# Robotic lawn mower for small gardens

**Who it is for**
- Owners of lawns up to 300 m² who don't want to mow. We sell online, and the machine arrives by courier, ready assembled.
- Most returns come from wet electronics, tired batteries and courier damage.

**What it is**
- A battery robotic mower that works inside a buried boundary wire, mulches and returns to its charging station.

**Targets**
- 30,000 a year; shop price €449, factory cost €130 or less.
- At most 600 × 420 × 260 mm and 10 kg.
- Goes over the whole lawn at least every two days, working 12 h a day.
- Cut at least 160 mm wide. Height set without tools, covering at least 30 to 50 mm.
- 1.5 h of mowing per charge, at 18 V and 45 W average.
- Climbs slopes of 35 %.

**Safety**
- Built to IEC 60335-2-107.
- A 12 mm test finger held level at blade height can't reach the blades.
- Blades stop within 2 s of pressing stop or lifting the mower.
- Notices a collision from any side.

**Hard use**
- Electronics sealed to IP45.
- Takes 150 N on the stop control, a 20 N thumb on the display, a 100 N knock along the ground on any wheel, and a 250 N pull on the carrying grip.
- Survives a 0.8 m drop in its carton.
- The owner changes blades and battery with hand tools, without opening the sealed electronics.

**Must fit**
- Our existing charging station: two sprung contacts that meet the mower's right side, 153 and 170.5 mm above the ground, giving 21 V and 1.5 A.

**Design reasoning**

## What the lawn asks

At 0.3 m/s and a 180 mm cut the mower sweeps 0.054 m²/s, or 290 m² in 1.5 h. That uses 45 W × 1.5 h / 18 V = 3.75 Ah, which the station returns in about 2.5 h. Three rounds fit in 12 h, so two days give 1,750 m², nearly six passes over 300 m². Random roaming may be enough, which a trial on a lawn has to show, and it spares the cost of navigation.

I take the mass as 8.5 kg, or 83 N. On a 35 % slope the pull is 27 N, plus 12 N of rolling drag at a coefficient of 0.15. On wheels of 100 mm radius that is 2.0 Nm each, or 3.9 Nm if one wheel does all the work. For a drop off a kerb I put three times the weight, 250 N, on one wheel.

## Layout under the shell

| Question | Chosen | Weighed | Why the others lose |
|---|---|---|---|
| Running gear | two driven rear wheels, two front casters | one caster; four driven wheels | One central caster leaves 73 mm of support each side of the disc's axis, against 107 mm. Four drives double the dearest units. |
| Blades | three swinging blades on a disc | rigid bar, 180 × 18 × 1.5 mm | The bar holds 5 J at 3,000 rpm and can't fold away. Each 2.3 g blade holds 0.6 J and can. |
| Cutting height | screw with 30 mm lead, turned by hand | 5 mm pitch; motorised | Even the brief's 20 mm range takes four turns at 5 mm, and the motor's lead twists with it. A motor costs money for a rare job. |
| Collisions | whole shell floats | hinged front bumper | A bumper misses knocks on the flanks and tail. |

The disc's axis lies 150 mm ahead of the wheel axle. Its guard has a 103 mm radius and each caster sweeps 55 mm, so a swivel must stand at least 158 mm from that axis. It stands at 161 mm, which leaves 3 mm.

## Driving and climbing

Each driven wheel has a 20 W brushless motor and a 169:1 planetary gearbox. The motor gives 20 W / 508 rad/s = 39 mNm, or 6.7 Nm at the wheel before losses. The gearbox allows 4.5 Nm, so the driver limits current to that. The need is 3.9 Nm.

The gearbox shouldn't carry the wheel. A die-cast flange holds two 6000 bearings, 15 mm apart at their centres, and the wheel's middle lies 23.5 mm outside the outer one. Under 250 N that bearing carries 250 × 38.5 / 15 = 640 N, well under its static rating of about 2 kN. The 10 mm axle bends at 250 × 23.5 / 98 mm³ = 60 MPa. A 100 N side knock at the tyre's foot is harder on it: 100 × 100 / 53 mm³ = 190 MPa where the wheel's hexagon begins.

Shorted windings slow the mower, but with only gear friction to hold it, it may creep on a steep slope. So each motor has a brake that holds without current. If one wheel has to hold all of the 27 N, that is 2.7 Nm, or 2.7 / 169 = 16 mNm at its motor; the brake gives 20 mNm. With it the motor is 56 mm long, which leaves 4 mm between the two.

## Cutting without cutting people

Blade tips run at a 90 mm radius. The 60 W motor drives the disc directly and stands in a cup with a four-start thread. The cup turns in a fixed drum, and one turn covers 25 to 55 mm.

The guard moves with the cup. Its comb of 72 teeth, 3 mm thick, hangs 5 mm below the blades, with 5.8 mm gaps at the inner edge. Gaps of 10.9 mm would stop the body of a 12 mm finger, but its 14° tip takes 12 mm to widen from 8 to 10.9 mm, and the blades lie 7 mm behind the gaps.

Seen from its other side the tip is a 37° wedge, rounded to a 2 mm radius: 1.4 mm from its end it is 3.8 mm wide. It fills a 5.8 mm gap after another 2.0 / (2 × tan 18.5°) = 3.0 mm, so 4.4 mm of it pass. A blade that swings on its screw comes no nearer than 5.6 mm. Grass passes upright through 68 % of the comb's round, against 75 % with 42 teeth of 4 mm.

The same teeth set the height. A sprung latch stands between two of them and locks every 0.4 mm.

Fixed fences on both sides reach down to 35 mm above the ground.

## Sensing trouble

The shell stands on four rubber posts and moves 6 mm any way, carrying a magnet over Hall sensors. When the nose is lifted, the casters drop 10 mm and their magnets leave two more.

The stop button rocks on its rear edge, and its magnet works two sensors. One goes to the processor. The other sets a latch that brakes all motors by wire, and a lost magnet or broken lead sets it too. Blade braking may exceed the driver's 8 A, so three separate transistors short that motor.

## Keeping water out and letting the owner in

Tub, cover and console enclose all the boards in one sealed room. The cover squeezes a silicone cord from 3.5 to 2.5 mm (29 %) under 14 screws. The cord is soft, 30 Shore A, so that the cover doesn't lift between them.

The battery has a bay of its own, open from below behind a gasketed hatch. Changing it never disturbs the main seal. Ten cells give 18 V × 5.2 Ah = 94 Wh, against 68 Wh needed. A steel strap holds the pack, to keep its weight off the hatch if the carton is dropped. The blades unscrew from below.

## Meeting the station

Two plated strips, 76 × 11 mm, lie at the contacts' heights on the right flank. Their length accepts 38 mm of stopping error either way. Flush studs leave a plain face for the contacts to slide on.

## Materials and processes at 30,000 a year

| Pieces | Material | Process and what it asks |
|---|---|---|
| Shell, top frame, console, stop button, hubcaps | ASA | moulded in colour, for sun; slides for arches and port |
| Tub, hatch, drum, guard, wheels | PP-GF30 | moulded; drafted walls |
| Cup, blade disc, post caps, caster forks and brackets | PA6-GF30 | moulded; stiffer where loads are local |
| Cover; board carrier; latch; caster wheels | PC-ABS; ABS V0; acetal; PP | moulded |
| Tyres | TPE | moulded over the wheels |
| Posts, wiper ring, key mat; main seal | EPDM; silicone | pressed in moulds |
| Gaskets, battery pad; key foil; window | foam; PET; PC | die-cut flat |
| Drive flanges | aluminium A380 | die-cast, bores machined in one chucking |
| Wheel axles; disc hub | cold-drawn stainless 303; aluminium 6061-T6 | turned; axle hexagons milled |
| Blades | stainless 420 | stamped, hardened, ground |
| Blade screws, caster spindles and axles | stainless 304 | cold-headed, grooves rolled |
| Battery strap, bearing retainers; charging strips | stainless 304; brass C260 | stamped flat |
| Stop spring | stainless 304 | coiled |
| Four circuit boards | FR4 | etched and soldered |

Motors, gearboxes, bearings, shaft seals, battery, switch, vent and connectors are bought.

## Leads, assembly and service

The main board stands upright between battery and drum, with its plugs facing the rear. The cutter's lead has slack for the cup's turn and travel. Display and stop leads are long enough for the cover to lie beside the tub.

The tub first takes its switch, vent and sockets, then the drives, the height unit, guard, latch and disc, casters, and boards. The cover follows with its console, then battery, hatch and wheels. The shell snaps on last, and its charging plug is reached from below.

## Check against the brief

| Target | Verdict |
|---|---|
| Size | met: 532 × 372 × 230 mm, over nose and charging fins, of the 600 × 420 × 260 mm allowed |
| Mass | met by estimate: 8.5 kg against 10 kg; the pieces' weights have still to be added up |
| Cost | not costed: every piece has to be priced against the €130 before release; served by two drives, hand-set height and random roaming; the wheel brakes add to it |
| Lawn every two days | six passes estimated; to be tested |
| Cut width and height | met: 180 mm, where 160 mm is asked; 25 to 55 mm, where 30 to 50 mm is |
| 1.5 h at 45 W | energy met: 94 / 45 = 2.1 h; the draw itself, with the wheel brakes released, and pauses for a hot blade motor to be tested |
| 35 % slope | torque met, climbing and standing; grip on wet grass to be tested |
| IEC 60335-2-107, 2 s stop | to be tested |
| Finger at blade height | met by the sum above: 4.4 mm of its tip pass the comb, and the blades stay 5.6 mm behind it; to be tried with the finger. Grass may pass less well between the closer teeth: to be tested |
| Collision from any side | float all round; trip force to be tested |
| IP45 | to be tested |
| 150 N on stop | pressed in the middle, it rests on ribs, not on spring or pins; a press near a side and the console to be tested |
| 20 N on display | met: window sinks 1.3 mm of the 2.2 mm free |
| 100 N on a wheel | to be tested: a drive axle struck sideways sees 190 MPa, near the yield of soft stainless 303, so it must be made of cold-drawn bar, which yields later; a caster spindle, with the knock passing through its wheel's axle, sees 100 × 61.5 / 49.5 mm³ = 124 MPa |
| 250 N on the grip | its lip bends at about 15 MPa; its root on the tub to be tested |
| 0.8 m carton drop | to be tested |
| Blades and battery | met: screws from below, main seal untouched |
| Station | met: strips at 153 and 170.5 mm |

Trade-offs, all still open. The motor's heat has to be worked out; the other two must change before release, and the model that follows doesn't show that yet:
- A hand pushed under the comb can still reach the blades. Only the stop button and the lift and tilt sensors protect it. A plate that turns freely under the disc, and is unscrewed for new blades, must cover all but their tips from below; a finger can still reach what shows, so how little tip still mows has to be tried. Its bearing has to be worked out too: it must keep the plate off the blade screws when the lawn pushes up one edge.
- The blade motor has no heat sink. It may run some 40 K above the tub's air, so a thermistor pauses mowing at 90 °C. That happens once the tub's air passes 50 °C, and it cuts into the 1.5 h. How warm the sealed tub gets in summer sun must be known before release; if it gets that warm, the motor needs a heat sink to the outside.
- The shell only snaps on, so the mower must be carried by the tub's grip. For those who lift it by the shell, tethers with slack for the float must each hold 250 N, three times its weight. Their anchors on shell and tub have to be worked out, where a hand still reaches them once the shell is on.

design.py (build123d, millimetres) builds the pieces and their assembly, and ends with product, the parts list, where each made piece names the folder of its shop programs. Its other words: bodies: what moves as one, the first standing still; joins: how the copies of a body hold; joints: a tree, each at 0 in the pose drawn; after: joints that move first; holds_by: the pair that keeps a setting, or hand, or load; lifted: off the floor for this move; stops: copies that meet at the end of a range; couples: gears, screws, belts and cables; rolls: how it runs on the floor; springs: their two ends; cables: drawn only; order: each copy with the way it comes from, and how far; show: about six seconds of the product at work; slack: loose by nature, but captive; along: threaded on before the wire is fixed; bends: pressed aside as the other moves; in_place: wound, tied or threaded where it sits; limbs: a latch, tab or flap that bends as part of its piece; yearly: how many are made in a year; spec: the ratings, loads, sizes and flows of such a product; turn: leaves its place by turning; drives: what moves each axis; tools: tool points with their payload; unit: two parts of one bought reducer or screw. Part 1 of 3:

FILE: design.py
"""The nose points to -y, +x is the mower's left, and the origin lies on the ground under the axle."""
import math
from functools import cache
from itertools import accumulate

from build123d import *


WALL, THICK = 3.0, 3.5  # of the mouldings, and of the shell and the tub
DRAFT = 1.0
FLOAT = 6  # travel of the shell on its posts
SUB = Mode.SUBTRACT
BASE = (Align.CENTER, Align.CENTER, Align.MIN)

# ---- Drive wheels
AXLE_Z = 100
TYRE_R, TREAD_R, RIM_R = 100, 91, 88
WHEEL_IN, WHEEL_OUT = 133, 168
LUGS = 22
CAP_R, CAP_FACE, CAP_RIBS, CAP_TURN = 76, 170, 8, 77
CAP_BLENDS = [(42, 20), (41.5, 18), (52, 1.2)]  # of the cap's middle: an edge's radius, and its blend

# ---- Shell. Round the left half from the nose: x, y at the seam; x, y, z under the frame; slope there; fullness between
SHELL = [
    (0, -392, 0, -363, 178, 30, 0.52),
    (32, -391, 24, -362, 178, 30, 0.52),
    (63, -388, 46, -358, 179, 28, 0.54),
    (91, -379, 62, -349, 182, 24, 0.59),
    (117, -356, 78, -334, 187, 22, 0.66),
    (140, -323, 91, -312, 195, 22, 0.69),
    (158, -288, 97, -284, 202, 20, 0.66),
    (168, -245, 102, -243, 210, 14, 0.59),
    (173, -190, 109, -190, 216, 10, 0.55),
    (175, -130, 113, -130, 220, 6, 0.56),
    (175, -60, 120, -60, 222, 3, 0.62),
    (172, 10, 124, 0, 221, 3, 0.64),
    (166, 70, 118, 40, 218, 6, 0.64),
    (154, 108, 100, 58, 215, 10, 0.60),
    (120, 127, 75, 68, 213, 16, 0.54),
    (60, 134, 38, 72, 213, 20, 0.52),  # tail
    (0, 135, 0, 73, 213, 20, 0.52),  # tail
]
SEAM_Z, SEAM_RISE = 109.5, 0.014
BAND_OUT, LEDGE_H = 5.5, 6.5
TRAY_Z = 186  # floor of the shell under the frame
TRAY = [(0, -326), (22, -325), (42, -322), (58, -316), (71, -305), (82, -290), (90, -270), (97, -236), (104, -187), (107, -130), (111, -62), (114, -5), (110, 33), (94, 50), (71, 59), (36, 62), (0, 63)]
# The scoop in each flank: y; x, z of its lower edge; x, z of its upper edge; depth
SCOOP = [
    (-380, 95, 147, 87, 165, 0.5),
    (-353, 113, 146, 100, 168, 1.5),
    (-328, 131, 147, 106, 180, 3.0),
    (-297, 148, 146, 114, 191, 4.5),
    (-257, 160, 147, 121, 200, 5.0),
    (-205, 167, 149, 128, 207, 4.5),
    (-150, 170, 150, 134, 213, 3.5),
    (-95, 169, 152, 139, 216, 2.5),
    (-35, 166, 136, 142, 219, 2.0),
    (30, 160, 110, 141, 217, 1.5),
    (90, 153, 96, 138, 213, 1.0),
    (145, 147, 92, 134, 210, 0.5),
]
ARCH_R, ARCH_RIM, ARCH_X, ARCH_YAW, ARCH_BLEND = 107, 113, 174.5, 0.045, 15
# The flare from the arch's rim into the flank: angle from the rear; radius and x where it has sunk in
FLARE = [(0, 120, 145), (25, 123, 141), (50, 127, 137), (70, 120, 137), (90, 118, 138), (110, 125, 138), (130, 141, 138), (147, 149, 144), (163, 144, 163), (180, 139, 170)]
# The lower edge from the side: y, z from the nose to the arch, then z of the tail
SKIRT = [(-410, 69), (-136, 51), (-116, 33), (-79, 32), (-75, 39), (-78, 73), (-92, 88), (-103, 98)]
TAIL_Z = 119
TEETH, TOOTH_PITCH, TOOTH_W, TOOTH_H = 14, 26, 12, 4
# Charging port on the right flank: its wall, top and ends; each fin's height and reach
PORT_X, PORT_LEAN, PORT_YAW, PORT_TOP, PORT_Y = -169, 1.5, 0.075, (187, 183), (-246, -150)
PORT_FINS = [(144, -190, -256), (162, -182, -253), (179, -175, -251)]
STRIP, STRIP_Y, STRIP_Z, STRIP_HOLES = (76, 11, 1), -195, (153, 170.5), 64
STUD, STUD_WASHER, STUD_NUT = (3, 15), 0.5, 2.4
POSTS, POST_BORE, POST_HOLES = [(84, -218), (86, 25)], 7, [(0, -20), (0, 20)]
POST_D, POST_FOOT, POST_GRIP, POST_CAP = 20.4, (26.6, 4), 3.4, (15.5, 26)
SOCKET_Z, SOCKET_D, BARB = 192, 10, (12, 1, 7)  # the barb's diameter, land and length
SOCKET_LEAD, BARB_ROOM = (1.5, 35), 0.5  # depth and angle of the socket's lead-in; room for the ledge to spring out
FRAME_SCREWS = [(40, -296), (86, -160), (92, -60), (48, 48)]
BUMP_MAGNET, BUMP_MAGNET_SIZE = (0, -292, 160), (12, 4)

# ---- White frame
DECK_Z, DECK_Y = 233, -85
# Its edge from the nose: x, y, z, and the width of the bevel inside it
FRAME = [
    (0, -372, 175, 14), (28, -370, 175, 14), (53, -364, 177, 14), (70, -353, 181, 13), (84, -339, 186, 13), (95, -322, 193, 13),
    (101, -298, 200, 12), (105, -270, 206, 12), (111, -230, 212, 12), (116, -190, 217, 11), (120, -145, 220, 10), (122, -114, 221, 9),
    (124, -100, 222, 9), (129, -89, 222, 8), (134, -78, 222, 6), (136, -60, 222, 4), (138, -28, 222, 3), (139, 10, 220, 3),
    (136, 31, 219, 3), (127, 47, 217, 3), (111, 61, 215, 3), (92, 72, 214, 3), (50, 79, 214, 3), (0, 80, 214, 3),
]
# The well from the nose: x, y at the top, x, y at the bottom
WELL = [
    (0, -283, 0, -261), (33, -281, 30, -260), (53, -271, 48, -255), (63, -253, 56, -241), (68, -228, 59, -220), (72, -195, 61, -190), (76, -147, 64, -147),
    (78, -98, 66, -98), (80, -48, 68, -54), (79, -15, 64, -29), (71, 11, 56, -9), (58, 28, 45, 4), (36, 35, 28, 8), (0, 36, 0, 8),
]
WELL_Z, WELL_BLEND = 199, 4
LABEL_W, LABEL_Y = 80, (-337, -303)

# ---- Console. From the nose: x, y round its top, x, y at the foot of its sloping front
CONSOLE = [
    (0, -237, 0, -254), (26, -236, 28, -253), (42, -229, 44, -248), (50, -212, 52, -230), (55, -172, 56, -175), (60, -105, 61, -105),
    (61, -56, 62, -56), (57, -31, 58, -30), (47, -9, 48, -8), (38, -2, 39, -1), (20, 0, 20, 1), (0, 0, 0, 1),
]
CONSOLE_Z, CONSOLE_Y, CONSOLE_TILT, CONSOLE_KNEE, CONSOLE_BLEND = 210.2, -130, 2.3, 200, 2.5
FOIL, FOIL_Y = (79, 76, 15), -133
WINDOW, WINDOW_Y = (55, 29, 4), -143.5
KEYS, KEYS_Y, KEY_PITCH = (62, 19), -111, 14.5
STOP = [(0, -82), (43, -82), (41, -56), (24, -23), (0, -23)]
STOP_TOP = [(0, -70), (31, -70), (30, -54), (19, -31), (0, -31)]
STOP_HIGH, STOP_BEVEL, STOP_BLEND = 10.5, 3, 2
STOP_PIN, STOP_PIN_L, STOP_SWING = (-36, 200.5), 35, 4  # y and z of the pins that hold the button in
STOP_PIN_X, DRAIN = 58, (3.5, 6.5)
STOP_FLOOR, STOP_SKIRT, STOP_SPRING_Y, STOP_SPRING_L, STOP_MAGNET_Y, STOP_MAGNET_Z = 190, 196, -46, 23, -72.5, 194.5
STOP_PIVOT = (-24.5, STOP_SKIRT)  # the edge that it rocks on, behind its whole face
FOIL_T, WINDOW_T, KEY_TOP = 0.4, 1.0, 210.4
MAT_FLANGE, MAT_BEAD, MAT_SEAT, KEY_SCREWS = 1.8, 2.4, 1.9, (KEYS[0] / 2 + 5.5, KEYS[1] / 2 + 5.5)
CONSOLE_SCREWS = [(36, -261), (62, -195), (68, -120), (66, -28), (22, 10)]
DISPLAY_BOARD, DISPLAY_BOARD_Y, DISPLAY_BOARD_Z = (88, 88), -131, 196.4
STOP_BOARD, STOP_BOARD_Z, STOP_HOLES = (48, 18), 183.4, [(20, 0)]
DISPLAY_HOLES = [(38, -37), *((x, KEYS_Y - DISPLAY_BOARD_Y + y) for x, y in ((KEY_SCREWS[0], 0), (0, KEY_SCREWS[1]), (0, -KEY_SCREWS[1])))]

# ---- Chassis
TUB_X, TUB_Y, TUB_R, RIM_Z = 112, (-328, 96), (55, 16), 154
FLOOR_REAR, FLOOR_MID, FLOOR_FRONT, STEPS_Y = 56, 84, 96, (-238, -44)
COVER_TOP, COVER_LIP = RIM_Z + WALL, 10
SEAL, SEAL_GROOVE = (3, 3.5), (4.2, 2.5)  # width and height of the oval cord, and of its groove
COVER_SCREWS = [(52, -338), (122, -268), (122, -190), (122, -115), (122, -43), (122, 43), (62, 106)]
COVER_BOSS, RIM_T, GUSSET = (9, 16), 5.3, (3, 32)
HANDLE_W, HANDLE_Y, HANDLE_Z = 104, 131, (92, 116)
GUARD_X, GUARD_L, GUARD_Z = 108.8, 140, 35
PANEL = 1.8  # the tub's wall where a part snaps in
GASKET_T, GASKET_GAP = 2, 1.3
BATTERY, BAY_Y, BAY_LEDGE, BAY_MOUTH = (100, 42, 76), 53, 63, (132, 46.5)  # ten 18650 cells upright under the contacts
BATTERY_PAD, BAY_TOP = (94, 36, 3), BAY_LEDGE + BATTERY[2] + 2
PACK_SOCKET, PACK_FLANGE, PACK_BLADE, PACK_PITCH = (22, 14, 12), 1.5, (0.8, 6, 10), 6
STRAP, STRAP_HOLES = (128, 18, 1.5), 117
HATCH, HATCH_SCREWS = (154, 76, 3.2), [(x, y) for x in (-70, 0, 70) for y in (-31.5, 31.5)]
SWITCH_AT, VENT_AT, CHARGE_AT, LEAD_AT = (93, 55), (-93, 55), (-131, 125), (25, BAY_Y)
SWITCH_HOLE = (13, 19.4)  # cut-out of a 19 x 13 rocker in a panel of 1.25 to 2
CHARGE_TAIL, CHARGE_PINS, TERMINAL = (16, 15.5), 13, (12, 0.8)

# ---- Wheel drives, along the axle from the middle of the mower
PAD_X, FLANGE_W, FLANGE_T, FLANGE_SCREWS, PAD_BORE = 121, 60, 4, 48, 46.2
GEAR_X, GEAR_L, GEAR_D, GEAR_PCD, GEAR_RATIO, MOTOR_L, MOTOR_SHAFT = 105, 47, 32, 38, 169, 56, 14
BEARING_X, BEARING_SEAT, GEAR_PILOT = (108, 123), 26.01, 2  # H7 seat of a 6000 bearing
AXLE_ENDS, AXLE_D, AXLE_HEX, GEAR_HEX_L, WHEEL_HEX_L = (92, 159), 10, 8, 13, 18
WEB_X, CAP_SEAT, HOOK_R = 148, 160, 62
LIP_SEAL = (10, 18, 4)

# ---- Cutter, set to 40 mm
CUTTER_Y, CUT_Z, CUT_TRAVEL = -150, 40, 15
BLADE, BLADE_TIP, BLADE_SLOT, BLADE_BEVEL, PIVOT_R = (35, 18, 0.6), 27, (5.2, 16), 20, 63
DISC_R, DISC_Z, HUB_Z, HUB_TOP, HUB_PCD, SET_SCREW_Z = 75, 41.2, 47, 60, 28, 56
RELIEF = (3.1, 1.6)  # diameter and width of the groove between the blade screw's shoulder and its thread
SHIELD_R, SHIELD_LIP, SHIELD_PCD = 97, 50, 58
COMB, COMB_T, COMB_R, COMB_Z, HEIGHT_STEP = 72, 3, 103, 35, 5
CUP_Z, CUP_R, CUP_COLLAR, CUTTER_PCD = 66, 38, 156, 32
HUB_FOOT, SHAFT_SHOULDER, SHAFT_TIP, SHAFT_TAP = HUB_Z - 2.5, 4.7, HUB_Z - 2 - CUP_Z - WALL, 10.5
THREAD_Z, THREAD_H, LEAD, STARTS = 111, 2.8, 30, 4
TRACK_TOP, TRACK_R = THREAD_Z - 2.6, CUP_R - 0.4  # the wiper's track, and the radius at its foot
DRUM_R, DRUM_FLANGE, DRUM_PCD, LUG_Z, LUG_ARC = 41.3, 100, 110, 130, 36
DRUM_TOP, DRUM_WAIST = CUP_COLLAR - CUT_TRAVEL, LUG_Z + LEAD * LUG_ARC / 720
WIPER_T, WIPER_LIP, WIPER_EDGE, SMALL_GROOVE = 3, 36.8, 0.7, 1.15  # the groove takes a cord of 1.5
LATCH_Y, LATCH_X, LATCH_H, LATCH_SWING, LATCH_SCREWS = -41, (-45, 24), 14, 6, [(-53, -32), (-69, -32)]
PRONG_W, PRONG_Y = 4.2, CUTTER_Y + SHIELD_R + 3.3
LATCH_ROOT, LATCH_STOP_X = LATCH_X[0] + 1, 12  # where its arm begins to bend, and the rib that ends its swing

# ---- Casters
CASTER_AT, CASTER_R, CASTER_W, TRAIL, DROP = (70, -295), 35, 22, 20, 10
BRACKET_Z, BRACKET_H, BRACKET_SCREWS, RETAINER_T, TOWER_TOP = 93, 22, 42, 1.5, 131.5
CROWN_Z, CHEEK_X, CHEEK_HOLE = 73, (12.4, 16.6), 6.2
SPINDLE_D, SPINDLE_TOP, SPINDLE_CLIP, FORK_BORE = 7.96, 129, BRACKET_Z + BRACKET_H + DROP, 7.9
AXLE_HEAD = CHEEK_X[1] - 0.25  # from the fork's middle to the head of its axle

# ---- Boards: outline, place and screw holes, and each socket's kind and place on its board
BOARD_T = 1.6
MAIN_BOARD, MAIN_Y, MAIN_Z = (190, 56), -64, 121
MAIN_HOLES = [(x, y) for x in (-90, -30, 30, 90) for y in (-23, 23)]
CARRIER_FEET, CARRIER_SEAT = (78, -82), 99
FRONT_BOARD, FRONT_Y, FRONT_Z, FRONT_HOLES, COIL_AT = (180, 42), -284, 137, [(36, 0)], (81, 10)
SOCKETS = {"left motor": (-50, 21), "blade motor": (0, 21), "right motor": (50, 21), "battery": (-52, -21), "switch": (-72, -21), "charge": (78, -22), "front": (48, -22), "display": (12, -22), "stop": (-14, -22)}
FRONT_SOCKET, DISPLAY_SOCKET, STOP_SOCKET = (-16, 14), (-22, 37), (9.5, 0)
PLUGS = {"motor": (18.6, 7.4, 16), "cutter": (18.6, 7.4, 16), "battery": (11.8, 8.5, 15), "switch": (7.9, 8.5, 15), "charge": (7.4, 5.8, 10), "stop": (12.4, 5.8, 10), "signal": (22.4, 5.8, 10)}
GLUE = 0.15  # by which a pocket is wider than the magnet glued into it
PRESS = 0.08  # by which a moulded hole is smaller than the steel pressed into it
PILOT, CLEAR, SMALL_PILOT = 3.3, 4.6, 2.3  # for the 4.2 and 2.9 mm screws


def tan(degrees):
    return math.tan(math.radians(degrees))


def polar(radius, degrees):
    return radius * math.cos(math.radians(degrees)), radius * math.sin(math.radians(degrees))


def both_sides(points):
    return [(side * x, *rest) for x, *rest in points for side in ((1, -1) if x else (1,))]


def ring(half, like=None):
    """A smooth outline, symmetric about x = 0, through the points of its left half; like spaces its knots as another's."""
    half, like = [Vector(*p) for p in half], [Vector(*p) for p in like or half]
    knots = [0, *accumulate((b - a).length for a, b in zip(like, like[1:]))]
    ways = [Vector(half[1].X / knots[1], 0, 0), Vector(-half[-2].X / (knots[-1] - knots[-2]), 0, 0)]
    left = Edge.make_spline(half, ways, parameters=knots, scale=False)
    right = Edge.make_spline([Vector(-p.X, p.Y, p.Z) for p in half[::-1]], ways[::-1], parameters=[knots[-1] - k for k in knots[::-1]], scale=False)
    return Wire([left, right])


def grown(half, by):
    """The left half of a plan outline, moved outward by one amount, or by one for each point."""
    line = [(-half[1][0], half[1][1]), *half, (-half[-2][0], half[-2][1])]
    ways = [((Vector(*b[:2]) - Vector(*a[:2])).normalized() + (Vector(*c[:2]) - Vector(*b[:2])).normalized()).normalized() for a, b, c in zip(line, line[1:], line[2:])]
    return [(p[0] + d * w.Y, p[1] - d * w.X) for p, w, d in zip(half, ways, by if isinstance(by, list) else [by] * len(half))]


def level(half, z):
    return [(x, y, z(y) if callable(z) else z) for x, y in half]


def normals(grid):
    """The unit normal at each point of a net of rows."""
    def way(line, k):
        return sum(((b - a).normalized() for a, b in zip(line[max(k - 1, 0):k + 1], line[max(k - 1, 0) + 1:k + 2])), Vector())
    return [[way(row, j).cross(way([r[j] for r in grid], i)).normalized() for j in range(len(row))] for i, row in enumerate(grid)]


def conic(a, corner, b, full, t):
    """A point of the curve from a to b that is drawn toward the corner: 0.41 gives an ellipse, 0.5 a parabola."""
    u, v, w = (1 - t) ** 2, 2 * t * (1 - t) * full / (1 - full), t * t
    return (a * u + corner * v + b * w) / (u + v + w)


def side_prism(points, x0, x1):
    return Solid.extrude(Face(Wire.make_polygon([(x0, y, z) for y, z in points])), (x1 - x0, 0, 0))


def around(radius, count, start=0, at=(0, 0)):
    return [tuple(a + b for a, b in zip(at, polar(radius, start + 360 * k / count))) for k in range(count)]


def rounded(width, length, radius=0, at=((0, 0),)):
    with BuildSketch() as sketch:
        with Locations(*at):
            RectangleRounded(width, length, radius) if radius else Rectangle(width, length)
    return sketch.sketch


def spokes(inner, outer, width, count, start=0):
    with BuildSketch() as sketch:
        with PolarLocations((inner + outer) / 2, count, start):
            Rectangle(outer - inner, width)
    return sketch.sketch


def draw(sketch, root, tip, draft=0.5, mode=Mode.ADD):
    """Extrudes a plan sketch from the height root to the height tip, narrowing by its draft."""
    faces = [face if (face.normal_at().Z > 0) == (tip > root) else -face for face in sketch.moved(Pos(0, 0, root)).faces()]
    add([Solid.extrude_taper(face, (0, 0, tip - root), draft) if draft else Solid.extrude(face, (0, 0, tip - root)) for face in faces], mode=mode)


def pins(at, d, root, tip, draft=0.5, mode=Mode.ADD):
    """Round bosses, d across at their root and narrower toward their tip."""
    high = abs(tip - root)
    with Locations(*(Location((x, y, root), (0 if tip > root else 180, 0, 0)) for x, y in at)):
        Cone(d / 2, d / 2 - high * tan(draft), high, align=BASE, mode=mode) if draft else Cylinder(d / 2, high, align=BASE, mode=mode)


def holes(at, d, mouth, floor, draft=0):
    pins(at, d, mouth, floor, draft, SUB)


def pilots(at, d, mouth, floor):
    """Cored holes for screws that form their own thread, d across at half their depth."""
    holes(at, d + abs(floor - mouth) * tan(0.6), mouth, floor, 0.6)


def turn(profile, mode=Mode.ADD):
    """Revolves (radius, z) corners about the z axis."""
    with BuildSketch(Plane.XZ) as section:
        with BuildLine():
            Polyline(*profile, close=True)
        make_face()
    revolve(section.sketch, Axis.Z, mode=mode)


def hexagon(across, at=((0, 0),)):
    with BuildSketch() as sketch:
        with Locations(*at):
            RegularPolygon(across / 2, 6, major_radius=False)
    return sketch.sketch


CENTRE = [(0, 0)]


# ---- The outer shapes. With a wall, each gives the room inside it.
def seam_z(y):
    return SEAM_Z + SEAM_RISE * y


@cache
def dome(wall=0.0):
    """From the seam over the shoulder, then down into the tray under the frame."""
    plan, columns = [r[:2] for r in SHELL], []
    for (x, y, *top, slope, full), (ix, iy) in zip(SHELL, grown(plan, -1)):
        foot, top = Vector(x, y, seam_z(y) - 8), Vector(*top)
        run = Vector(x - top.X, y - top.Y, 0)
        corner = Vector(x + 3 * (ix - x), y + 3 * (iy - y), top.Z - (run.length - 3) * tan(slope))
        columns.append([conic(foot, corner, top, full, k / 12) for k in range(13)])
    grid = [list(row) for row in zip(*columns)] + [[Vector(x, y, TRAY_Z) for x, y in TRAY]]
    ways = normals([[Vector(-row[1].X, row[1].Y, row[1].Z), *row, Vector(-row[-2].X, row[-2].Y, row[-2].Z)] for row in grid])
    mitre = [1 / n.dot(m) for n, m in zip(ways[-2], ways[-1])][1:]
    rows = [[p - n * wall * (mitre[j] if i == 12 else 1) for j, (p, n) in enumerate(zip(row, way[1:]))] for i, (row, way) in enumerate(zip(grid, ways))]
    rows[0] = level([(p.X, p.Y) for p in rows[0]], lambda y: seam_z(y) - 8 - wall)
    rows[-1] = level(grown(TRAY, [wall * min(1, 1.3 * math.hypot(n.X, n.Y)) * (0.75 if n.Z < 0.6 else 0) for n in ways[-1][1:-1]]), TRAY_Z - wall)
    rings = [ring(row, plan) for row in rows]
    return Solid(Shell([Face(rings[0]), *Shell.make_loft(rings[:-1]).faces(), *Shell.make_loft(rings[-2:], ruled=True).faces(), Face(rings[-1])]))


def band(wall=0.0):
    plan = [r[:2] for r in SHELL]
    steps = [(BAND_OUT + 1.6 - wall, 90 + wall), (BAND_OUT - wall, LEDGE_H + 0.4 * wall), (1.2 - 0.7 * wall, wall)]
    return Solid.make_loft([ring(level(grown(plan, out), lambda y: seam_z(y) - down), plan) for out, down in steps], ruled=True)


def scoop(wall=0.0):
    grid = []
    for y, x0, z0, x1, z1, deep in SCOOP:
        low, chord = Vector(x0, y, z0), Vector(x1 - x0, 0, z1 - z0)
        inward, past = Vector(-chord.Z, 0, chord.X).normalized(), 14 / chord.length
        grid.append([low + chord * t + inward * 4 * deep * t * (1 - t) for t in (-past + (1 + 2 * past) * k / 6 for k in range(7))])
    sections = []
    for row, ways in zip(grid, normals(grid)):
        row = [p + Vector(n.X, 0, n.Z) * wall / (n.X ** 2 + n.Z ** 2) for p, n in zip(row, ways)]
        rim = Wire.make_polygon([row[-1], (210, row[0].Y, row[-1].Z + 10), (210, row[0].Y, row[0].Z), row[0]], close=False)
        sections.append(Wire([Edge.make_spline(row, parameters=list(range(7))), *rim.edges()]))
    return Solid.make_loft(sections)


def rim_x(y, z):
    """The flat face round the wheel arch, which leans in toward the top and the tail."""
    return ARCH_X - ARCH_YAW * y - (z - AXLE_Z) * tan(DRAFT)


def arch(wall=0.0):
    def column(degrees, reach, x, down=0):
        lean = down * tan(DRAFT) * (1 if degrees < 90 else -1)
        (y0, z0), (y1, z1) = polar(ARCH_RIM, degrees), polar(reach, degrees)
        a, b = Vector(rim_x(y0 + lean, AXLE_Z + z0 - down), y0 + lean, AXLE_Z + z0 - down), Vector(x + abs(lean), y1 + lean, AXLE_Z + z1 - down)
        corner = Vector(a.X + 0.55 * (b.X - a.X), a.Y + 0.2 * (b.Y - a.Y), a.Z + 0.2 * (b.Z - a.Z))
        return [conic(a, corner, b, 0.5, k / 5) for k in range(6)]
    columns = [column(*FLARE[0], 80), column(*FLARE[0], 40), *(column(*row) for row in FLARE), column(*FLARE[-1], 40), column(*FLARE[-1], 80)]
    grid = [list(row) for row in zip(*columns)]
    rows = [[p + n * wall for p, n in zip(row, ways)] for row, ways in zip(grid, normals(grid))]
    rows[0] = [Vector(rim_x(p.Y, p.Z) - wall, p.Y, p.Z) for p in rows[0]]
    rows[1:-1] = [[Vector(min(p.X, q.X + (r.X - q.X) * k / 5), p.Y, p.Z) for p, q, r in zip(row, rows[0], rows[-1])] for k, row in enumerate(rows[1:-1], 1)]
    rows.append([Vector(WHEEL_IN - 6 - wall, p.Y, p.Z) for p in rows[-1]])
    knots = [0, *accumulate((b - a).length for a, b in zip(grid[0], grid[0][1:]))]
    rings = [Wire([Edge.make_spline(row, parameters=knots), Edge.make_line(row[-1], row[0])]) for row in rows]
    return Solid(Shell([Face(rings[0]), *Shell.make_loft(rings[:-1]).faces(), *Shell.make_loft(rings[-2:], ruled=True).faces(), Face(rings[-1])]))


PORT_FACE = Plane(origin=(PORT_X, STRIP_Y, STRIP_Z[0]), x_dir=(PORT_YAW, -1, 0), z_dir=(-1, -PORT_YAW, tan(PORT_LEAN)))


def port_hump(wall=0.0):
    (front, rear), (high, low) = PORT_Y, PORT_TOP
    with BuildPart() as hump:
        with BuildSketch(Plane.YZ.offset(-128)):
            Polygon((front - 14 + wall, 116 - wall), (rear + 12 - wall, 116 - wall), (rear + 3 - wall, low + 1 - wall), (front - 3 + wall, high + 1 - wall), align=None)
        extrude(amount=-50, taper=1.5)
        split(bisect_by=PORT_FACE.offset(-wall), keep=Keep.BOTTOM)
    return hump.part


@cache
def hull(wall=0.0):
    with BuildPart() as skin:
        add(dome(wall))
        add([scoop(wall), scoop(wall).mirror(Plane.YZ)], mode=SUB)
        add(band(wall))
        add([arch(wall), arch(wall).mirror(Plane.YZ), port_hump(wall)])
        over_wheels = [edge for edge in skin.edges() if WHEEL_IN < abs(edge.center().X) < WEB_X and abs(edge.center().Y) < 20 and edge.center().Z > AXLE_Z + ARCH_R]
        fillet(over_wheels, ARCH_BLEND + wall)
    return skin.part


@cache
def below_skirt():
    """All that lies under the shell's lower edge and inside its wheel arches."""
    rear, front = math.sqrt(ARCH_R ** 2 - (TAIL_Z - AXLE_Z) ** 2), (-ARCH_R + 1, AXLE_Z + math.sqrt(ARCH_R ** 2 - (ARCH_R - 1) ** 2))
    with BuildPart() as under:
        with BuildSketch(Plane.YZ):
            with BuildLine():
                Polyline((rear, TAIL_Z), (200, TAIL_Z), (200, -20), (-460, -20), (-460, SKIRT[0][1]), *SKIRT, front)
                ThreePointArc(front, (0, AXLE_Z + ARCH_R), (rear, TAIL_Z))
            make_face()
        extrude(amount=240, both=True)
        with Locations((0, 0, TAIL_Z)):
            Box(2 * WHEEL_IN - 12, 2 * ARCH_R + 10, ARCH_R, align=BASE, mode=SUB)
    return under.part


def deck_z(x, y):
    """The frame's top: an arc along the mower that droops at the nose, crowned more in front than behind."""
    along = y - DECK_Y
    return DECK_Z - along ** 2 / 2220 - (along / 151) ** 4 - x ** 2 / (2700 + 3.8 * y)


@cache
def under_deck(down=0.0):
    sections = []
    for y in range(-390, 111, 50):
        top = [Vector(x, y, deck_z(x, y) - down * math.hypot(1, deck_z(x, y + 1) - deck_z(x, y))) for x in (-150, -75, 0, 75, 150)]
        sections.append(Wire([Edge.make_spline(top), *Wire.make_polygon([top[-1], (150, y, 120), (-150, y, 120), top[0]], close=False).edges()]))
    return Solid.make_loft(sections)


def frame_edge(wall=0.0):
    """The frame's upright edge and the bevel over it, carried on above the deck."""
    plan = [r[:2] for r in FRAME]
    rise = [(deck_z(x, y) - z) / width for (x, y), (_, _, z, width) in zip(grown(plan, [-r[3] for r in FRAME]), FRAME)]
    knee = [z - wall * (math.hypot(1, r) - r) for (_, _, z, _), r in zip(FRAME, rise)]
    reach = [r[3] + 3.5 for r in FRAME]
    inner = grown(plan, [-wall - d for d in reach])
    rows = [level(grown(plan, [(z - 150) * tan(DRAFT) - wall for z in knee]), 150 - wall), [(*p, z) for p, z in zip(grown(plan, -wall), knee)], [(*p, z + r * d) for p, z, r, d in zip(inner, knee, rise, reach)], level(inner, 250)]
    return Solid.make_loft([ring(row, plan) for row in rows], ruled=True)


def well(wall=0.0):
    top, bottom = [(x, y, deck_z(x, y)) for x, y, _, _ in WELL], [(x, y, WELL_Z) for _, _, x, y in WELL]
    flare = [wall * (Vector(*a) - Vector(*b)).length / (a[2] - WELL_Z) for a, b in zip(top, bottom)]
    top, bottom = ([Vector(*p, q[2]) for p, q in zip(grown(row, flare), row)] for row in (top, bottom))
    above = [a + (a - b) * (4 / (a.Z - b.Z)) for a, b in zip(top, bottom)]
    lip = grown([(x, y) for _, _, x, y in WELL], wall)
    rows = [level(grown(lip, -0.3), WELL_Z - 20), [(*p, WELL_Z - 0.6 * wall) for p in lip], above, [(p.X, p.Y, 255) for p in above]]
    return Solid.make_loft([ring(row, [r[:2] for r in WELL]) for row in rows], ruled=True)


CONSOLE_TOP = Plane(origin=(0, CONSOLE_Y, CONSOLE_Z), x_dir=(1, 0, 0), z_dir=(0, tan(CONSOLE_TILT), 1))


def console_z(y):
    return CONSOLE_Z - (y - CONSOLE_Y) * tan(CONSOLE_TILT)


@cache
def console_body(wall=0.0):
    top, foot = [r[:2] for r in CONSOLE], [r[2:] for r in CONSOLE]
    steep = [(console_z(y) - CONSOLE_KNEE) / math.dist((x, y), (u, v)) for x, y, u, v in CONSOLE]
    rows = [level(grown(foot, 1 - wall), COVER_TOP - wall), [(*p, CONSOLE_KNEE - wall * (math.hypot(1, s) - s)) for p, s in zip(grown(foot, -wall), steep)], level(grown(top, [-wall * (math.hypot(1, s) - 1) / s for s in steep]), lambda y: console_z(y) - wall)]
    return Solid.make_loft([ring(row, foot) for row in rows], ruled=True)


# ---- Shell and frame
def skirt_z(y):
    (y0, z0), (y1, z1) = SKIRT[:2]
    return z0 + (z1 - z0) * (y - y0) / (y1 - y0)


def console_plan(out):
    """The console's foot, moved outward."""
    foot = [r[2:] for r in CONSOLE]
    return Face(ring(level(grown(foot, out), 0), foot))


def strip_places():
    return [PORT_FACE.location * Pos(0, z - STRIP_Z[0], 0) for z in STRIP_Z]


def strip_holes():
    middles = [(place * Pos(side * STRIP_HOLES / 2, 0, -THICK / 2)).position for place in strip_places() for side in (1, -1)]
    return [Solid.make_cylinder(1.8, 6, Plane(middle + Vector(3, 0, 0), z_dir=(-1, 0, 0))) for middle in middles]


def port_fins():
    with BuildPart() as fins:
        for z, reach, front in PORT_FINS:
            with BuildSketch(Plane(origin=(-140, 0, z), x_dir=(0, 0, 1), z_dir=(-1, 0, 0))) as root:
                with Locations((0, (front + PORT_Y[1] - 4) / 2)):
                    Rectangle(4.2, PORT_Y[1] - 4 - front + 1)
            with BuildPart() as fin:
                extrude(root.sketch, amount=-140 - reach, taper=0.8)
                ends = fin.faces().sort_by(Axis.X)[0].edges().filter_by(Axis.Z)
                fillet(ends, 7)
    return fins.part


def shell_trim():
    """Teeth under the nose, each lying in the wall of the bumper band."""
    line = ring(level(grown([r[:2] for r in SHELL], BAND_OUT + 0.6 - THICK / 2), 0), [r[:2] for r in SHELL]).edges().sort_by(Axis.X)[-1]
    teeth = []
    for k in range(TEETH // 2):
        where = (k + 0.5) * TOOTH_PITCH / line.length
        p, way = line @ where, line % where
        teeth.append(Plane(origin=(p.X, p.Y, skirt_z(p.Y) + 1), x_dir=way, z_dir=(0, 0, -1)))
    with BuildPart() as row:
        with BuildSketch(*teeth):
            Rectangle(TOOTH_W + 0.4, 2.6)
        extrude(amount=TOOTH_H + 1, taper=2)
        mirror(about=Plane.YZ)
    return row.part


def frame_seats():
    return [(x, y, round(deck_z(x, y)) - 15) for x, y in both_sides(FRAME_SCREWS)]


def shell_tray():
    """Sockets for the posts, towers for the frame's bosses and the bump magnet's stalk."""
    x, y, z = BUMP_MAGNET
    with BuildPart() as tray:
        pins(both_sides(POSTS), 37, TRAY_Z - 1, SOCKET_Z + WALL, 30)
        for *at, seat in frame_seats():
            pins([at], 15.6, TRAY_Z - 1, seat + 2.5, 2)
        pins([(x, y)], BUMP_MAGNET_SIZE[0] + 5, TRAY_Z - 1, z, 1)
    return tray.part


def tray_openings():
    (x, y, z), (lead, slope) = BUMP_MAGNET, SOCKET_LEAD
    with BuildPart() as openings:
        draw(console_plan(FLOAT + 0.4), TRAY_Z - THICK - 1, TRAY_Z + 1, 0)
        pins(both_sides(POSTS), 34, TRAY_Z - THICK - 1, SOCKET_Z, 30)
        pins(both_sides(POSTS), SOCKET_D, SOCKET_Z - 1, SOCKET_Z + WALL + 1, 0)
        pins(both_sides(POSTS), SOCKET_D + 2 * lead * tan(slope), SOCKET_Z, SOCKET_Z + lead, slope)
        for *at, seat in frame_seats():
            pins([at], 10.8, TRAY_Z - THICK - 1, seat - WALL, 2)
            pins([at], CLEAR, seat - WALL - 1, seat + 1, 0)
            pins([at], 8.8, seat + 3, seat, 4)
        pins([(x, y)], BUMP_MAGNET_SIZE[0] + 0.2, TRAY_Z + 1, z + BUMP_MAGNET_SIZE[1] + 2, 1)
        pins([(x, y)], BUMP_MAGNET_SIZE[0] + GLUE, z - 1, z + BUMP_MAGNET_SIZE[1], 0)
    return openings.part


def make_shell():
    with BuildPart() as shell:
        add(hull())
        add(port_fins())
        add(hull(THICK), mode=SUB)
        add(below_skirt(), mode=SUB)
        add([shell_trim(), shell_tray()])
        add(tray_openings(), mode=SUB)
        add(strip_holes(), mode=SUB)
    return shell.part


@cache
def frame_blank(wall=0.0):
    with BuildPart() as blank:
        add(frame_edge(wall))
        add(under_deck(wall), mode=Mode.INTERSECT)
        add(well(wall), mode=SUB)
    return blank.part


@cache
def under_frame():
    """What the frame's rim and its well stand clear of: the shell, with a shadow gap."""
    with BuildPart() as under:
        add(dome().moved(Pos(0, 0, 0.5)))
        draw(Face(ring(level(grown([r[2:] for r in WELL], 7), 0), [r[:2] for r in WELL])), TRAY_Z - 5, WELL_Z - 2.5, 0)
    return under.part


def frame_bosses():
    with BuildPart() as bosses:
        for x, y, seat in frame_seats():
            pins([(x, y)], 8.4, deck_z(x, y) - 1.7, seat)
            pilots([(x, y)], PILOT, seat, seat + 11.3)
    return bosses.part


def label_recess():
    with BuildPart() as recess:
        draw(rounded(LABEL_W, LABEL_Y[1] - LABEL_Y[0], 1, [(0, sum(LABEL_Y) / 2)]), 180, 220, 0)
        add(under_deck(0.5), mode=SUB)
    return recess.part


def make_top_frame():
    with BuildPart() as frame:
        add(frame_blank())
        deck = max((face for face in frame.faces() if face.inner_wires()), key=lambda face: face.center().Z)
        fillet(deck.inner_wires()[0].edges(), WELL_BLEND)
        add(under_frame(), mode=SUB)
        add(frame_blank(WALL), mode=SUB)
        add(label_recess(), mode=SUB)
        add(frame_bosses())
    return frame.part


def make_charging_strip():
    """Two flush-head studs are clinched into it, so that the dock's contacts slide on a plain face."""
    with BuildPart() as strip:
        draw(rounded(*STRIP[:2], 3), 0, STRIP[2], 0)
        holes(both_sides([(STRIP_HOLES / 2, 0)]), STUD[0], 0, STRIP[2])
    return strip.part


def make_shell_post():
    """60 Shore A. Stands on z = 0; the socket rests on its shoulder. The barb's cone goes in wetted, and its square ledge holds the shell down."""
    seat, (foot, thick), (barb, land, length) = SOCKET_Z - COVER_TOP, POST_FOOT, BARB
    neck, ledge = SOCKET_D / 2 - 0.1, seat + WALL + BARB_ROOM
    with BuildPart() as post:
        turn([(0, 0), (foot / 2, 0), (foot / 2, thick), (POST_D / 2, thick), (9, seat), (neck, seat), (neck, ledge), (barb / 2, ledge), (barb / 2, ledge + land), (3.5, ledge + length), (0, ledge + length)])
        holes(CENTRE, POST_BORE, 0, seat - 5, 2)
    return post.part


def make_post_cap():
    """Is pressed over the post's root, screws down hard on the cover, and squeezes the foot by 15%."""
    top = POST_GRIP + 2.4
    with BuildPart() as cap:
        with BuildSketch():
            Ellipse(*POST_CAP)
        extrude(amount=WALL)
        pins(CENTRE, 2 * POST_CAP[0] - 0.3, 1, top, 1)
        holes(CENTRE, POST_FOOT[0] + 0.4, 0, POST_GRIP, 1)
        holes(CENTRE, POST_D - 0.5, top, POST_GRIP - 0.5, 1)
        holes(POST_HOLES, CLEAR, 0, WALL)
    return cap.part


# ---- Console
def stop_plan(corners, out, radius):
    with BuildSketch() as plan:
        with BuildLine():
            Polyline(*corners[1:-1], *((-x, y) for x, y in corners[-2:0:-1]), close=True)
        make_face()
        if out:
            offset(amount=out, kind=Kind.INTERSECTION)
        fillet(plan.vertices(), radius + out)
    return plan.sketch


def on_console(y, up=0):
    return CONSOLE_TOP.location * Pos(0, y - CONSOLE_Y, up)


def key_plan(out):
    with BuildSketch() as plan:
        SlotOverall(KEYS[0] + 2 * out, KEYS[1] + 2 * out)
    return plan.sketch


def display_screws():
    return [(x, DISPLAY_BOARD_Y + y) for x, y in both_sides(DISPLAY_HOLES)]


def stop_screws():
    return [(x, STOP_MAGNET_Y + y) for x, y in both_sides(STOP_HOLES)]


def stop_bores(side):
    """The hole of one pin, and under it the drain of the button's pocket."""
    (y, z), (wide, high) = STOP_PIN, DRAIN
    with BuildPart(mode=Mode.PRIVATE) as bores:
        with BuildSketch(Plane((side * 28, y, STOP_FLOOR - 0.4 + high / 2), x_dir=(0, 1, 0), z_dir=(side, 0, 0))):
            Rectangle(wide, high)
        extrude(amount=42, taper=-0.6)
        with Locations(Plane((side * 28, y, z), z_dir=(side, 0, 0))):
            Cylinder(2 - PRESS / 2, 42, align=BASE)
    return bores.part


def make_console():
    board, pin_y, pivot_y = DISPLAY_BOARD_Z + BOARD_T, STOP_PIN[0], STOP_PIVOT[0]
    with BuildPart() as console:
        add(console_body())
        fillet(console.faces().sort_by(Axis.Z)[-1].edges(), CONSOLE_BLEND)
        draw(console_plan(13.5), COVER_TOP, COVER_TOP + WALL, 0)
        add(console_body(WALL), mode=SUB)
        # Pocket of the stop button, with the rib that it rocks on, its stop and the spring's spigot; a duct to each side keeps pins and drains out of the sealed room
        with BuildPart() as ducts:
            draw(rounded(140, 9.4, 0, [(0, pin_y)]), 215, STOP_FLOOR - 3.1, 0.6)
            add(console_body(WALL / 2), mode=Mode.INTERSECT)
        with BuildPart() as inside:
            draw(stop_plan(STOP, 4, 10), 215, STOP_FLOOR - 2.5, 1)
            draw(key_plan(2.2).moved(Pos(0, KEYS_Y)), 215, board + MAT_SEAT, 0.5)
            for span in ((2 * KEY_SCREWS[0], 2.4), (2.4, 2 * KEY_SCREWS[1])):
                draw(rounded(*span, 0, [(0, KEYS_Y)]), 215, board + WALL)
            pins(display_screws(), 6.8, 215, board)
            split(bisect_by=CONSOLE_TOP.offset(-2), keep=Keep.BOTTOM)
        draw(stop_plan(STOP, 1.5, 10), 215, STOP_FLOOR, 1, SUB)
        draw(rounded(30, 3.4, 0, [(0, pivot_y + 1.7)]), STOP_FLOOR - 1, STOP_SKIRT)
        draw(rounded(20, 3.4, 0, [(0, STOP[0][1] + 0.3)]), STOP_FLOOR - 1, STOP_SKIRT + (STOP[0][1] - pivot_y) * tan(STOP_SWING), 0)
        pins([(0, STOP_SPRING_Y)], 6, STOP_FLOOR - 1, STOP_FLOOR + 3, 3)
        holes([(0, STOP_SPRING_Y)], 3, STOP_FLOOR + 3, STOP_FLOOR)
        pins(stop_screws(), 6.6, STOP_FLOOR - 1, STOP_BOARD_Z + BOARD_T)
        pins(stop_screws(), 6.6, STOP_FLOOR - 1, STOP_FLOOR + 5.5)
        pilots(stop_screws(), SMALL_PILOT, STOP_BOARD_Z + BOARD_T, STOP_FLOOR + 3.7)
        add([stop_bores(1), stop_bores(-1)], mode=SUB)
        # Seats of the key foil and the window, and the openings under them
        for y, deep, (w, l, r) in ((FOIL_Y, FOIL_T - 0.1, (FOIL[0] + 0.4, FOIL[1] + 0.4, FOIL[2] + 0.2)), (WINDOW_Y, FOIL_T - 0.1 + WINDOW_T, (WINDOW[0] + 6.4, WINDOW[1] + 6.4, WINDOW[2] + 3.2))):
            with BuildSketch(Plane(on_console(y, -deep))):
                RectangleRounded(w, l, r)
            extrude(amount=3, taper=-5, mode=SUB)
        draw(rounded(*WINDOW, [(0, WINDOW_Y)]), 215, 205, 1, SUB)
        draw(key_plan(0.25).moved(Pos(0, KEYS_Y)), 215, board, 0.5, SUB)
        pilots(display_screws(), SMALL_PILOT, board, board + 8.6)
        holes(both_sides(CONSOLE_SCREWS), CLEAR, COVER_TOP, COVER_TOP + WALL)
    return console.part


def stop_body(wall=0.0):
    low = stop_plan(STOP, -wall, 10).moved(Pos(0, 0, STOP_SKIRT - wall))
    knee, top = (plan.moved(CONSOLE_TOP.location * Pos(0, -CONSOLE_Y, z)) for plan, z in ((stop_plan(STOP, -0.7 - wall, 10), STOP_HIGH - STOP_BEVEL - 0.8 * wall), (stop_plan(STOP_TOP, -0.2 * wall, 6), STOP_HIGH - wall)))
    return Solid.make_loft([plan.face().outer_wire() for plan in (low, knee, top)], ruled=True)


def stop_slot(side):
    """At rest the pin lies at the slot's foot; the slot runs the way that the button swings."""
    (y, z), (pivot_y, pivot_z) = STOP_PIN, STOP_PIVOT
    way, length = Vector(0, z - pivot_z, pivot_y - y).normalized(), 5.6
    with BuildPart(mode=Mode.PRIVATE) as slot:
        with BuildSketch(Plane(Vector(side * 22, y, z) + way * (length / 2 - 2), x_dir=way, z_dir=(side, 0, 0))):
            SlotOverall(length, 4.24)
        extrude(amount=60)
    return slot.part


def make_stop_button():
    """Its rear skirt rocks on the pocket's rib, so that a press anywhere on its face works it."""
    seat, top = STOP_FLOOR + STOP_SPRING_L, console_z(STOP_SPRING_Y) + STOP_HIGH
    with BuildPart() as button:
        add(stop_body())
        fillet([edge for edge in button.edges() if edge.bounding_box().min.Z > STOP_SKIRT + 1], STOP_BLEND)
        add(stop_body(WALL), mode=SUB)
        # Ribs over the rocking edge, the spring's seat, and the magnet's stalk with its web to the skirt
        with BuildPart() as ribs:
            draw(rounded(1.8, STOP[-1][1] - STOP[0][1], 0, both_sides([(10, (STOP[0][1] + STOP[-1][1]) / 2)])), top, STOP_SKIRT + 1)
            split(bisect_by=Plane(origin=(0, STOP_PIVOT[0] - WALL, STOP_SKIRT + 1), z_dir=(0, tan(15), 1)))
            add(stop_body(WALL / 2), mode=Mode.INTERSECT)
        pins([(0, STOP_SPRING_Y)], 9, top - 1.5, seat, 1)
        pins([(0, STOP_SPRING_Y)], 6, seat + 1, seat - 3, 3)
        holes([(0, STOP_SPRING_Y)], 3.6, seat - 3, top - 2.4, 1)
        pins([(0, STOP_MAGNET_Y)], 9.4, 216.3, STOP_MAGNET_Z)
        draw(rounded(2.4, 5, 0, [(0, STOP_MAGNET_Y - 5)]), 215, STOP_SKIRT + 1)
        holes([(0, STOP_MAGNET_Y)], 5, STOP_MAGNET_Z, 214.5, 0.5)
        holes([(0, STOP_MAGNET_Y)], 6 + GLUE, STOP_MAGNET_Z, STOP_MAGNET_Z + 3)
        add([stop_slot(1), stop_slot(-1)], mode=SUB)
    return button.part


def make_stop_spring():
    """The room that its coils take; fitted, it is 5 mm short of its free length."""
    with BuildPart() as spring:
        turn([(3.2, 0), (4, 0), (4, STOP_SPRING_L), (3.2, STOP_SPRING_L)])
    return spring.part


def make_key_foil():
    with BuildPart() as foil:
        draw(rounded(*FOIL), 0, FOIL_T, 0)
        draw(rounded(*WINDOW, [(0, WINDOW_Y - FOIL_Y)]), 0, FOIL_T, 0, SUB)
        draw(key_plan(0.3).moved(Pos(0, KEYS_Y - FOIL_Y)), 0, FOIL_T, 0, SUB)
    return foil.part


def make_window():
    with BuildPart() as window:
        draw(rounded(WINDOW[0] + 6, WINDOW[1] + 6, WINDOW[2] + 3), 0, WINDOW_T, 0)
    return window.part


def key_places():
    return [((k - 1.5) * KEY_PITCH, 0) for k in range(4)]


def make_key_mat():
    """Stands on the display board, whose four screws round it squeeze its bead by a fifth; a plunger under each key reaches its switch."""
    high = KEY_TOP - DISPLAY_BOARD_Z - BOARD_T
    with BuildPart() as mat:
        draw(key_plan(0), 0, high, 1.5)
        draw(key_plan(2), 0, MAT_FLANGE, 0)
        with BuildSketch(Plane.XY.offset(MAT_FLANGE)):
            add(key_plan(1.7))
            add(key_plan(0.8), mode=SUB)
        extrude(amount=MAT_BEAD - MAT_FLANGE)
        draw(key_plan(-1.7), 0, high - 1.8, 1.5, SUB)
        pins(key_places(), 4.5, high - 1, 5.2, 2)
        draw(rounded(1, KEYS[1] - 6, 0, [(k * KEY_PITCH, 0) for k in (-1, 0, 1)]), high, high - 0.6, 0, SUB)
    return mat.part


# ---- Drive wheels, each about its axle with z outward
def make_wheel():
    """z = 0 is the wheel's inner face."""
    wide, web, hub, seat = WHEEL_OUT - WHEEL_IN, WEB_X - WHEEL_IN, AXLE_ENDS[1] - WHEEL_IN, CAP_SEAT - WHEEL_IN
    with BuildPart() as wheel:
        turn([(RIM_R, 0), (RIM_R + 0.5, wide / 2), (RIM_R, wide), (CAP_R + 0.5, wide), (CAP_R + 0.2, web + WALL), (0, web + WALL), (0, web), (CAP_R + 3, web), (CAP_R + 3.5, wide - WALL), (RIM_R - 3.6, wide - WALL), (RIM_R - 3, 0)])
        # Hub with its hexagon, ribs on both sides of the web and windows for the cap's hooks
        pins(CENTRE, 16, web + 1, hub + WALL)
        pins(CENTRE, 16, web + 1, hub - WHEEL_HEX_L)
        draw(spokes(7, CAP_R + 1.5, 2.2, 8, 22.5), web + 1, seat, 1)
        draw(spokes(7, CAP_R + 1.5, 2.2, 8, 22.5), web + 1, hub - WHEEL_HEX_L + 1, 1)
        draw(hexagon(AXLE_HEX + 0.1), hub - WHEEL_HEX_L, hub, 0, SUB)
        turn([(0, hub - WHEEL_HEX_L), (5.2, hub - WHEEL_HEX_L), (4, hub - WHEEL_HEX_L + 1), (0, hub - WHEEL_HEX_L + 1)], SUB)
        holes(CENTRE, 5.5, hub + WALL, hub)
        draw(spokes(HOOK_R - 3.2, HOOK_R + 0.05, 10.6, 4), web + WALL, web, 0, SUB)
    return wheel.part


def make_tyre():
    """Two rows of lugs, set off by half a pitch."""
    wide = WHEEL_OUT - WHEEL_IN
    with BuildPart() as tyre:
        turn([(RIM_R, 0), (TREAD_R, 0), (TREAD_R + 0.5, wide / 2), (TREAD_R, wide), (RIM_R, wide), (RIM_R + 0.5, wide / 2)])
        for start, end in ((0, wide), (180 / LUGS, 0)):
            with BuildSketch(mode=Mode.PRIVATE) as lugs:
                with PolarLocations(0, LUGS, start):
                    Polygon((TREAD_R - 1.5, -4), (TYRE_R, -1.6), (TYRE_R, 1.6), (TREAD_R - 1.5, 4), align=None)
            draw(lugs.sketch, wide / 2, end, 1)
        turn([(TYRE_R - 3.5, wide), (TYRE_R + 1, wide - 4), (TYRE_R + 1, wide)], SUB)
    return tyre.part


def make_hubcap():
    """z = 0 is its seat on the wheel."""
    face, catch = CAP_FACE - CAP_SEAT, WEB_X - CAP_SEAT - 0.1
    with BuildPart() as cap:
        turn([(49.5, 0), (CAP_R, 0), (CAP_R - 0.3, face - 0.5), (CAP_R - 0.8, face), (CAP_R - 3.2, face), (CAP_R - 4, 4), (CAP_R - 6, 2.4), (53.5, 2.4), (52.4, 3.5), (52, face - 0.5), (42, face + 3.2), (0, face + 3.8), (0, face + 1.4), (41.5, face + 0.8), (49.2, face - 2)])
        for radius, blend in CAP_BLENDS:
            fillet([edge for edge in cap.edges().filter_by(GeomType.CIRCLE) if abs(edge.radius - radius) < 0.01], blend)
        draw(spokes(51, CAP_R - 2, 3.8, CAP_RIBS, CAP_TURN + 90), 1, face - 1, 3)
        # Snap hooks
        with BuildPart(mode=Mode.PRIVATE) as hook:
            with BuildSketch(Plane.XZ):
                Polygon((HOOK_R - 2.2, 1), (HOOK_R - 1.8, catch - 3), (HOOK_R - 0.7, catch - 3), (HOOK_R + 0.65, catch - 0.5), (HOOK_R + 0.65, catch), (HOOK_R, catch), (HOOK_R, 1), align=None)
            extrude(amount=5, both=True)
            for side in (1, -1):
                split(bisect_by=Plane(origin=(0, 5 * side, 1), z_dir=(0, side, -tan(1))), keep=Keep.BOTTOM)
        with PolarLocations(0, 4):
            add(hook.part)
    return cap.part

# ---- Chassis
def tub_plan(out=0.0):
    with BuildSketch() as plan:
        with Locations((0, sum(TUB_Y) / 2)):
            Rectangle(2 * (TUB_X + out), TUB_Y[1] - TUB_Y[0] + 2 * out)
        for end, radius in zip((0, -1), TUB_R):
            fillet([v for v in plan.vertices().group_by(Axis.Y)[end] if abs(v.X) > TUB_X + out - 0.1], radius + out)
    return plan.sketch


def caster_screws():
    return both_sides([(CASTER_AT[0] + side * BRACKET_SCREWS / 2, CASTER_AT[1]) for side in (1, -1)])


def front_screws():
    return [(x, FRONT_Y + y) for x, y in both_sides(FRONT_HOLES)]


def drum_screws():
    return around(DRUM_PCD / 2, 4, 0, (0, CUTTER_Y))


def hatch_screws():
    return [(x, BAY_Y + y) for x, y in HATCH_SCREWS]


def tub_body(wall=0.0):
    """The tub with its stepped floor, the battery bay, the casters' towers and the front board's pillars."""
    (front, rear), bay = STEPS_Y, [(0, BAY_Y)]
    with BuildPart() as body:
        draw(tub_plan(-wall), RIM_Z, FLOOR_REAR + wall, DRAFT)
        steps = [(-400, FLOOR_FRONT), (front - 2, FLOOR_FRONT), (front + 2, FLOOR_MID), (rear - 2, FLOOR_MID), (rear + 2, FLOOR_REAR - 1), (rear + 2, 0), (-400, 0)]
        add(side_prism([(y + 0.8 * wall, z + wall) for y, z in steps], -150, 150), mode=SUB)
        draw(rounded(BAY_MOUTH[0] + 2 * wall, BAY_MOUTH[1] + 2 * wall, 3 + wall, bay), FLOOR_REAR, BAY_LEDGE + wall, DRAFT, SUB)
        draw(rounded(BATTERY[0] + 3.6 + 2 * wall, BATTERY[1] + 3.6 + 2 * wall, 3 + wall, bay), BAY_LEDGE, BAY_TOP + wall, DRAFT, SUB)
        holes(both_sides([CASTER_AT]), 28.6 + 2 * wall, FLOOR_FRONT, BRACKET_Z + BRACKET_H + 0.3 + wall, 0.5)
        holes(both_sides([CASTER_AT]), 18.4 + 2 * wall, FLOOR_FRONT, TOWER_TOP + wall, 0.5)
        holes(front_screws(), 8 + 2 * wall, FLOOR_FRONT, FRONT_Z - 13 + wall, DRAFT)
    return body.part


def axle_frame(side):
    """z runs outward along the axle from the middle of the mower."""
    return Location((0, 0, AXLE_Z), (0, 90 * side, 0))


def flange_screws():
    return around(FLANGE_SCREWS / math.sqrt(2), 4, 45)


def drive_pad():
    with BuildPart() as pad:
        pins(CENTRE, PAD_BORE + 8.8, TUB_X - 2.5, PAD_X)
        pins(flange_screws(), 9.4, TUB_X - 2.5, PAD_X)
        draw(spokes(26, 32, 2.4, 4, 45), TUB_X - 2.5, PAD_X - 1, 1)
    return pad.part


def drive_bores():
    with BuildPart() as bores:
        pins(CENTRE, PAD_BORE + 0.1, PAD_X, TUB_X - 8)
        pins(flange_screws(), PILOT + 0.1, PAD_X, PAD_X - 10, 0.6)
    return bores.part


def cover_lug():
    """A boss of the cover, with +x away from the wall: a flared pad joins it to the rim, and a gusset to the wall."""
    (d, deep), (thick, down), reach = COVER_BOSS, GUSSET, COVER_SCREWS[1][0] - TUB_X
    with BuildPart() as lug:
        draw(rounded(reach + 2, thick, 0, [(-reach / 2 - 1, 0)]), RIM_Z, RIM_Z - down)
        split(bisect_by=Plane(origin=(-d / 2, 0, RIM_Z - deep), z_dir=(down - deep, 0, d / 2 - reach - 1.5)), keep=Keep.BOTTOM)
        with BuildSketch(mode=Mode.PRIVATE) as pad:
            Polygon((-d / 2, -d + 1), (2, 1 - d / 2), (2, d / 2 - 1), (-d / 2, d - 1), align=None)
        draw(pad.sketch, RIM_Z, RIM_Z - RIM_T, DRAFT)
        pins(CENTRE, d, RIM_Z, RIM_Z - deep)
    return lug.part


def cover_lug_places():
    return [Location((x, y), (0 if x > 0 else 180) if abs(x) > TUB_X else math.copysign(90, y)) for x, y in both_sides(COVER_SCREWS)]


def handle(wall=0.0):
    """The carrying handle under the shell's tail: a hood that is open below. With a wall, the room for the fingers."""
    (low, high), root = HANDLE_Z, TUB_Y[1] - 12
    with BuildPart() as hood:
        draw(rounded(HANDLE_W - 2 * wall, HANDLE_Y - root - 2 * wall, 7 - wall, [(0, (HANDLE_Y + root) / 2)]), high + 1, low - wall, 0.6 if not wall else -0.6)
        split(bisect_by=Plane(origin=(0, TUB_Y[1], high - wall), z_dir=(0, tan(2), 1)), keep=Keep.BOTTOM)
        if wall:
            add(tub_body(), mode=SUB)
    return hood.part


def side_guards():
    """A fence on each side of the cutter against hands and feet, sloped at both ends to ride over the lawn."""
    with BuildPart() as guards:
        draw(rounded(THICK, GUARD_L, 0, both_sides([(GUARD_X, CUTTER_Y)])), FLOOR_MID + 1, GUARD_Z)
        for way in (1, -1):
            split(bisect_by=Plane(origin=(0, CUTTER_Y + way * (GUARD_L / 2 - 15), GUARD_Z), z_dir=(0, way, -1)), keep=Keep.BOTTOM)
    return guards.part


# The charging socket's seat on the tub's right wall; z points out of it
CHARGE_FACE = Plane(origin=((RIM_Z - CHARGE_AT[1]) * tan(DRAFT) - TUB_X, *CHARGE_AT), x_dir=(0, 1, 0), z_dir=(-1, 0, -tan(DRAFT)))


def charge_hole():
    return Solid.make_cylinder(4.15, 60, Plane(CHARGE_FACE.origin + Vector(THICK + 1, 0, 0), z_dir=(-1, 0, 0)))
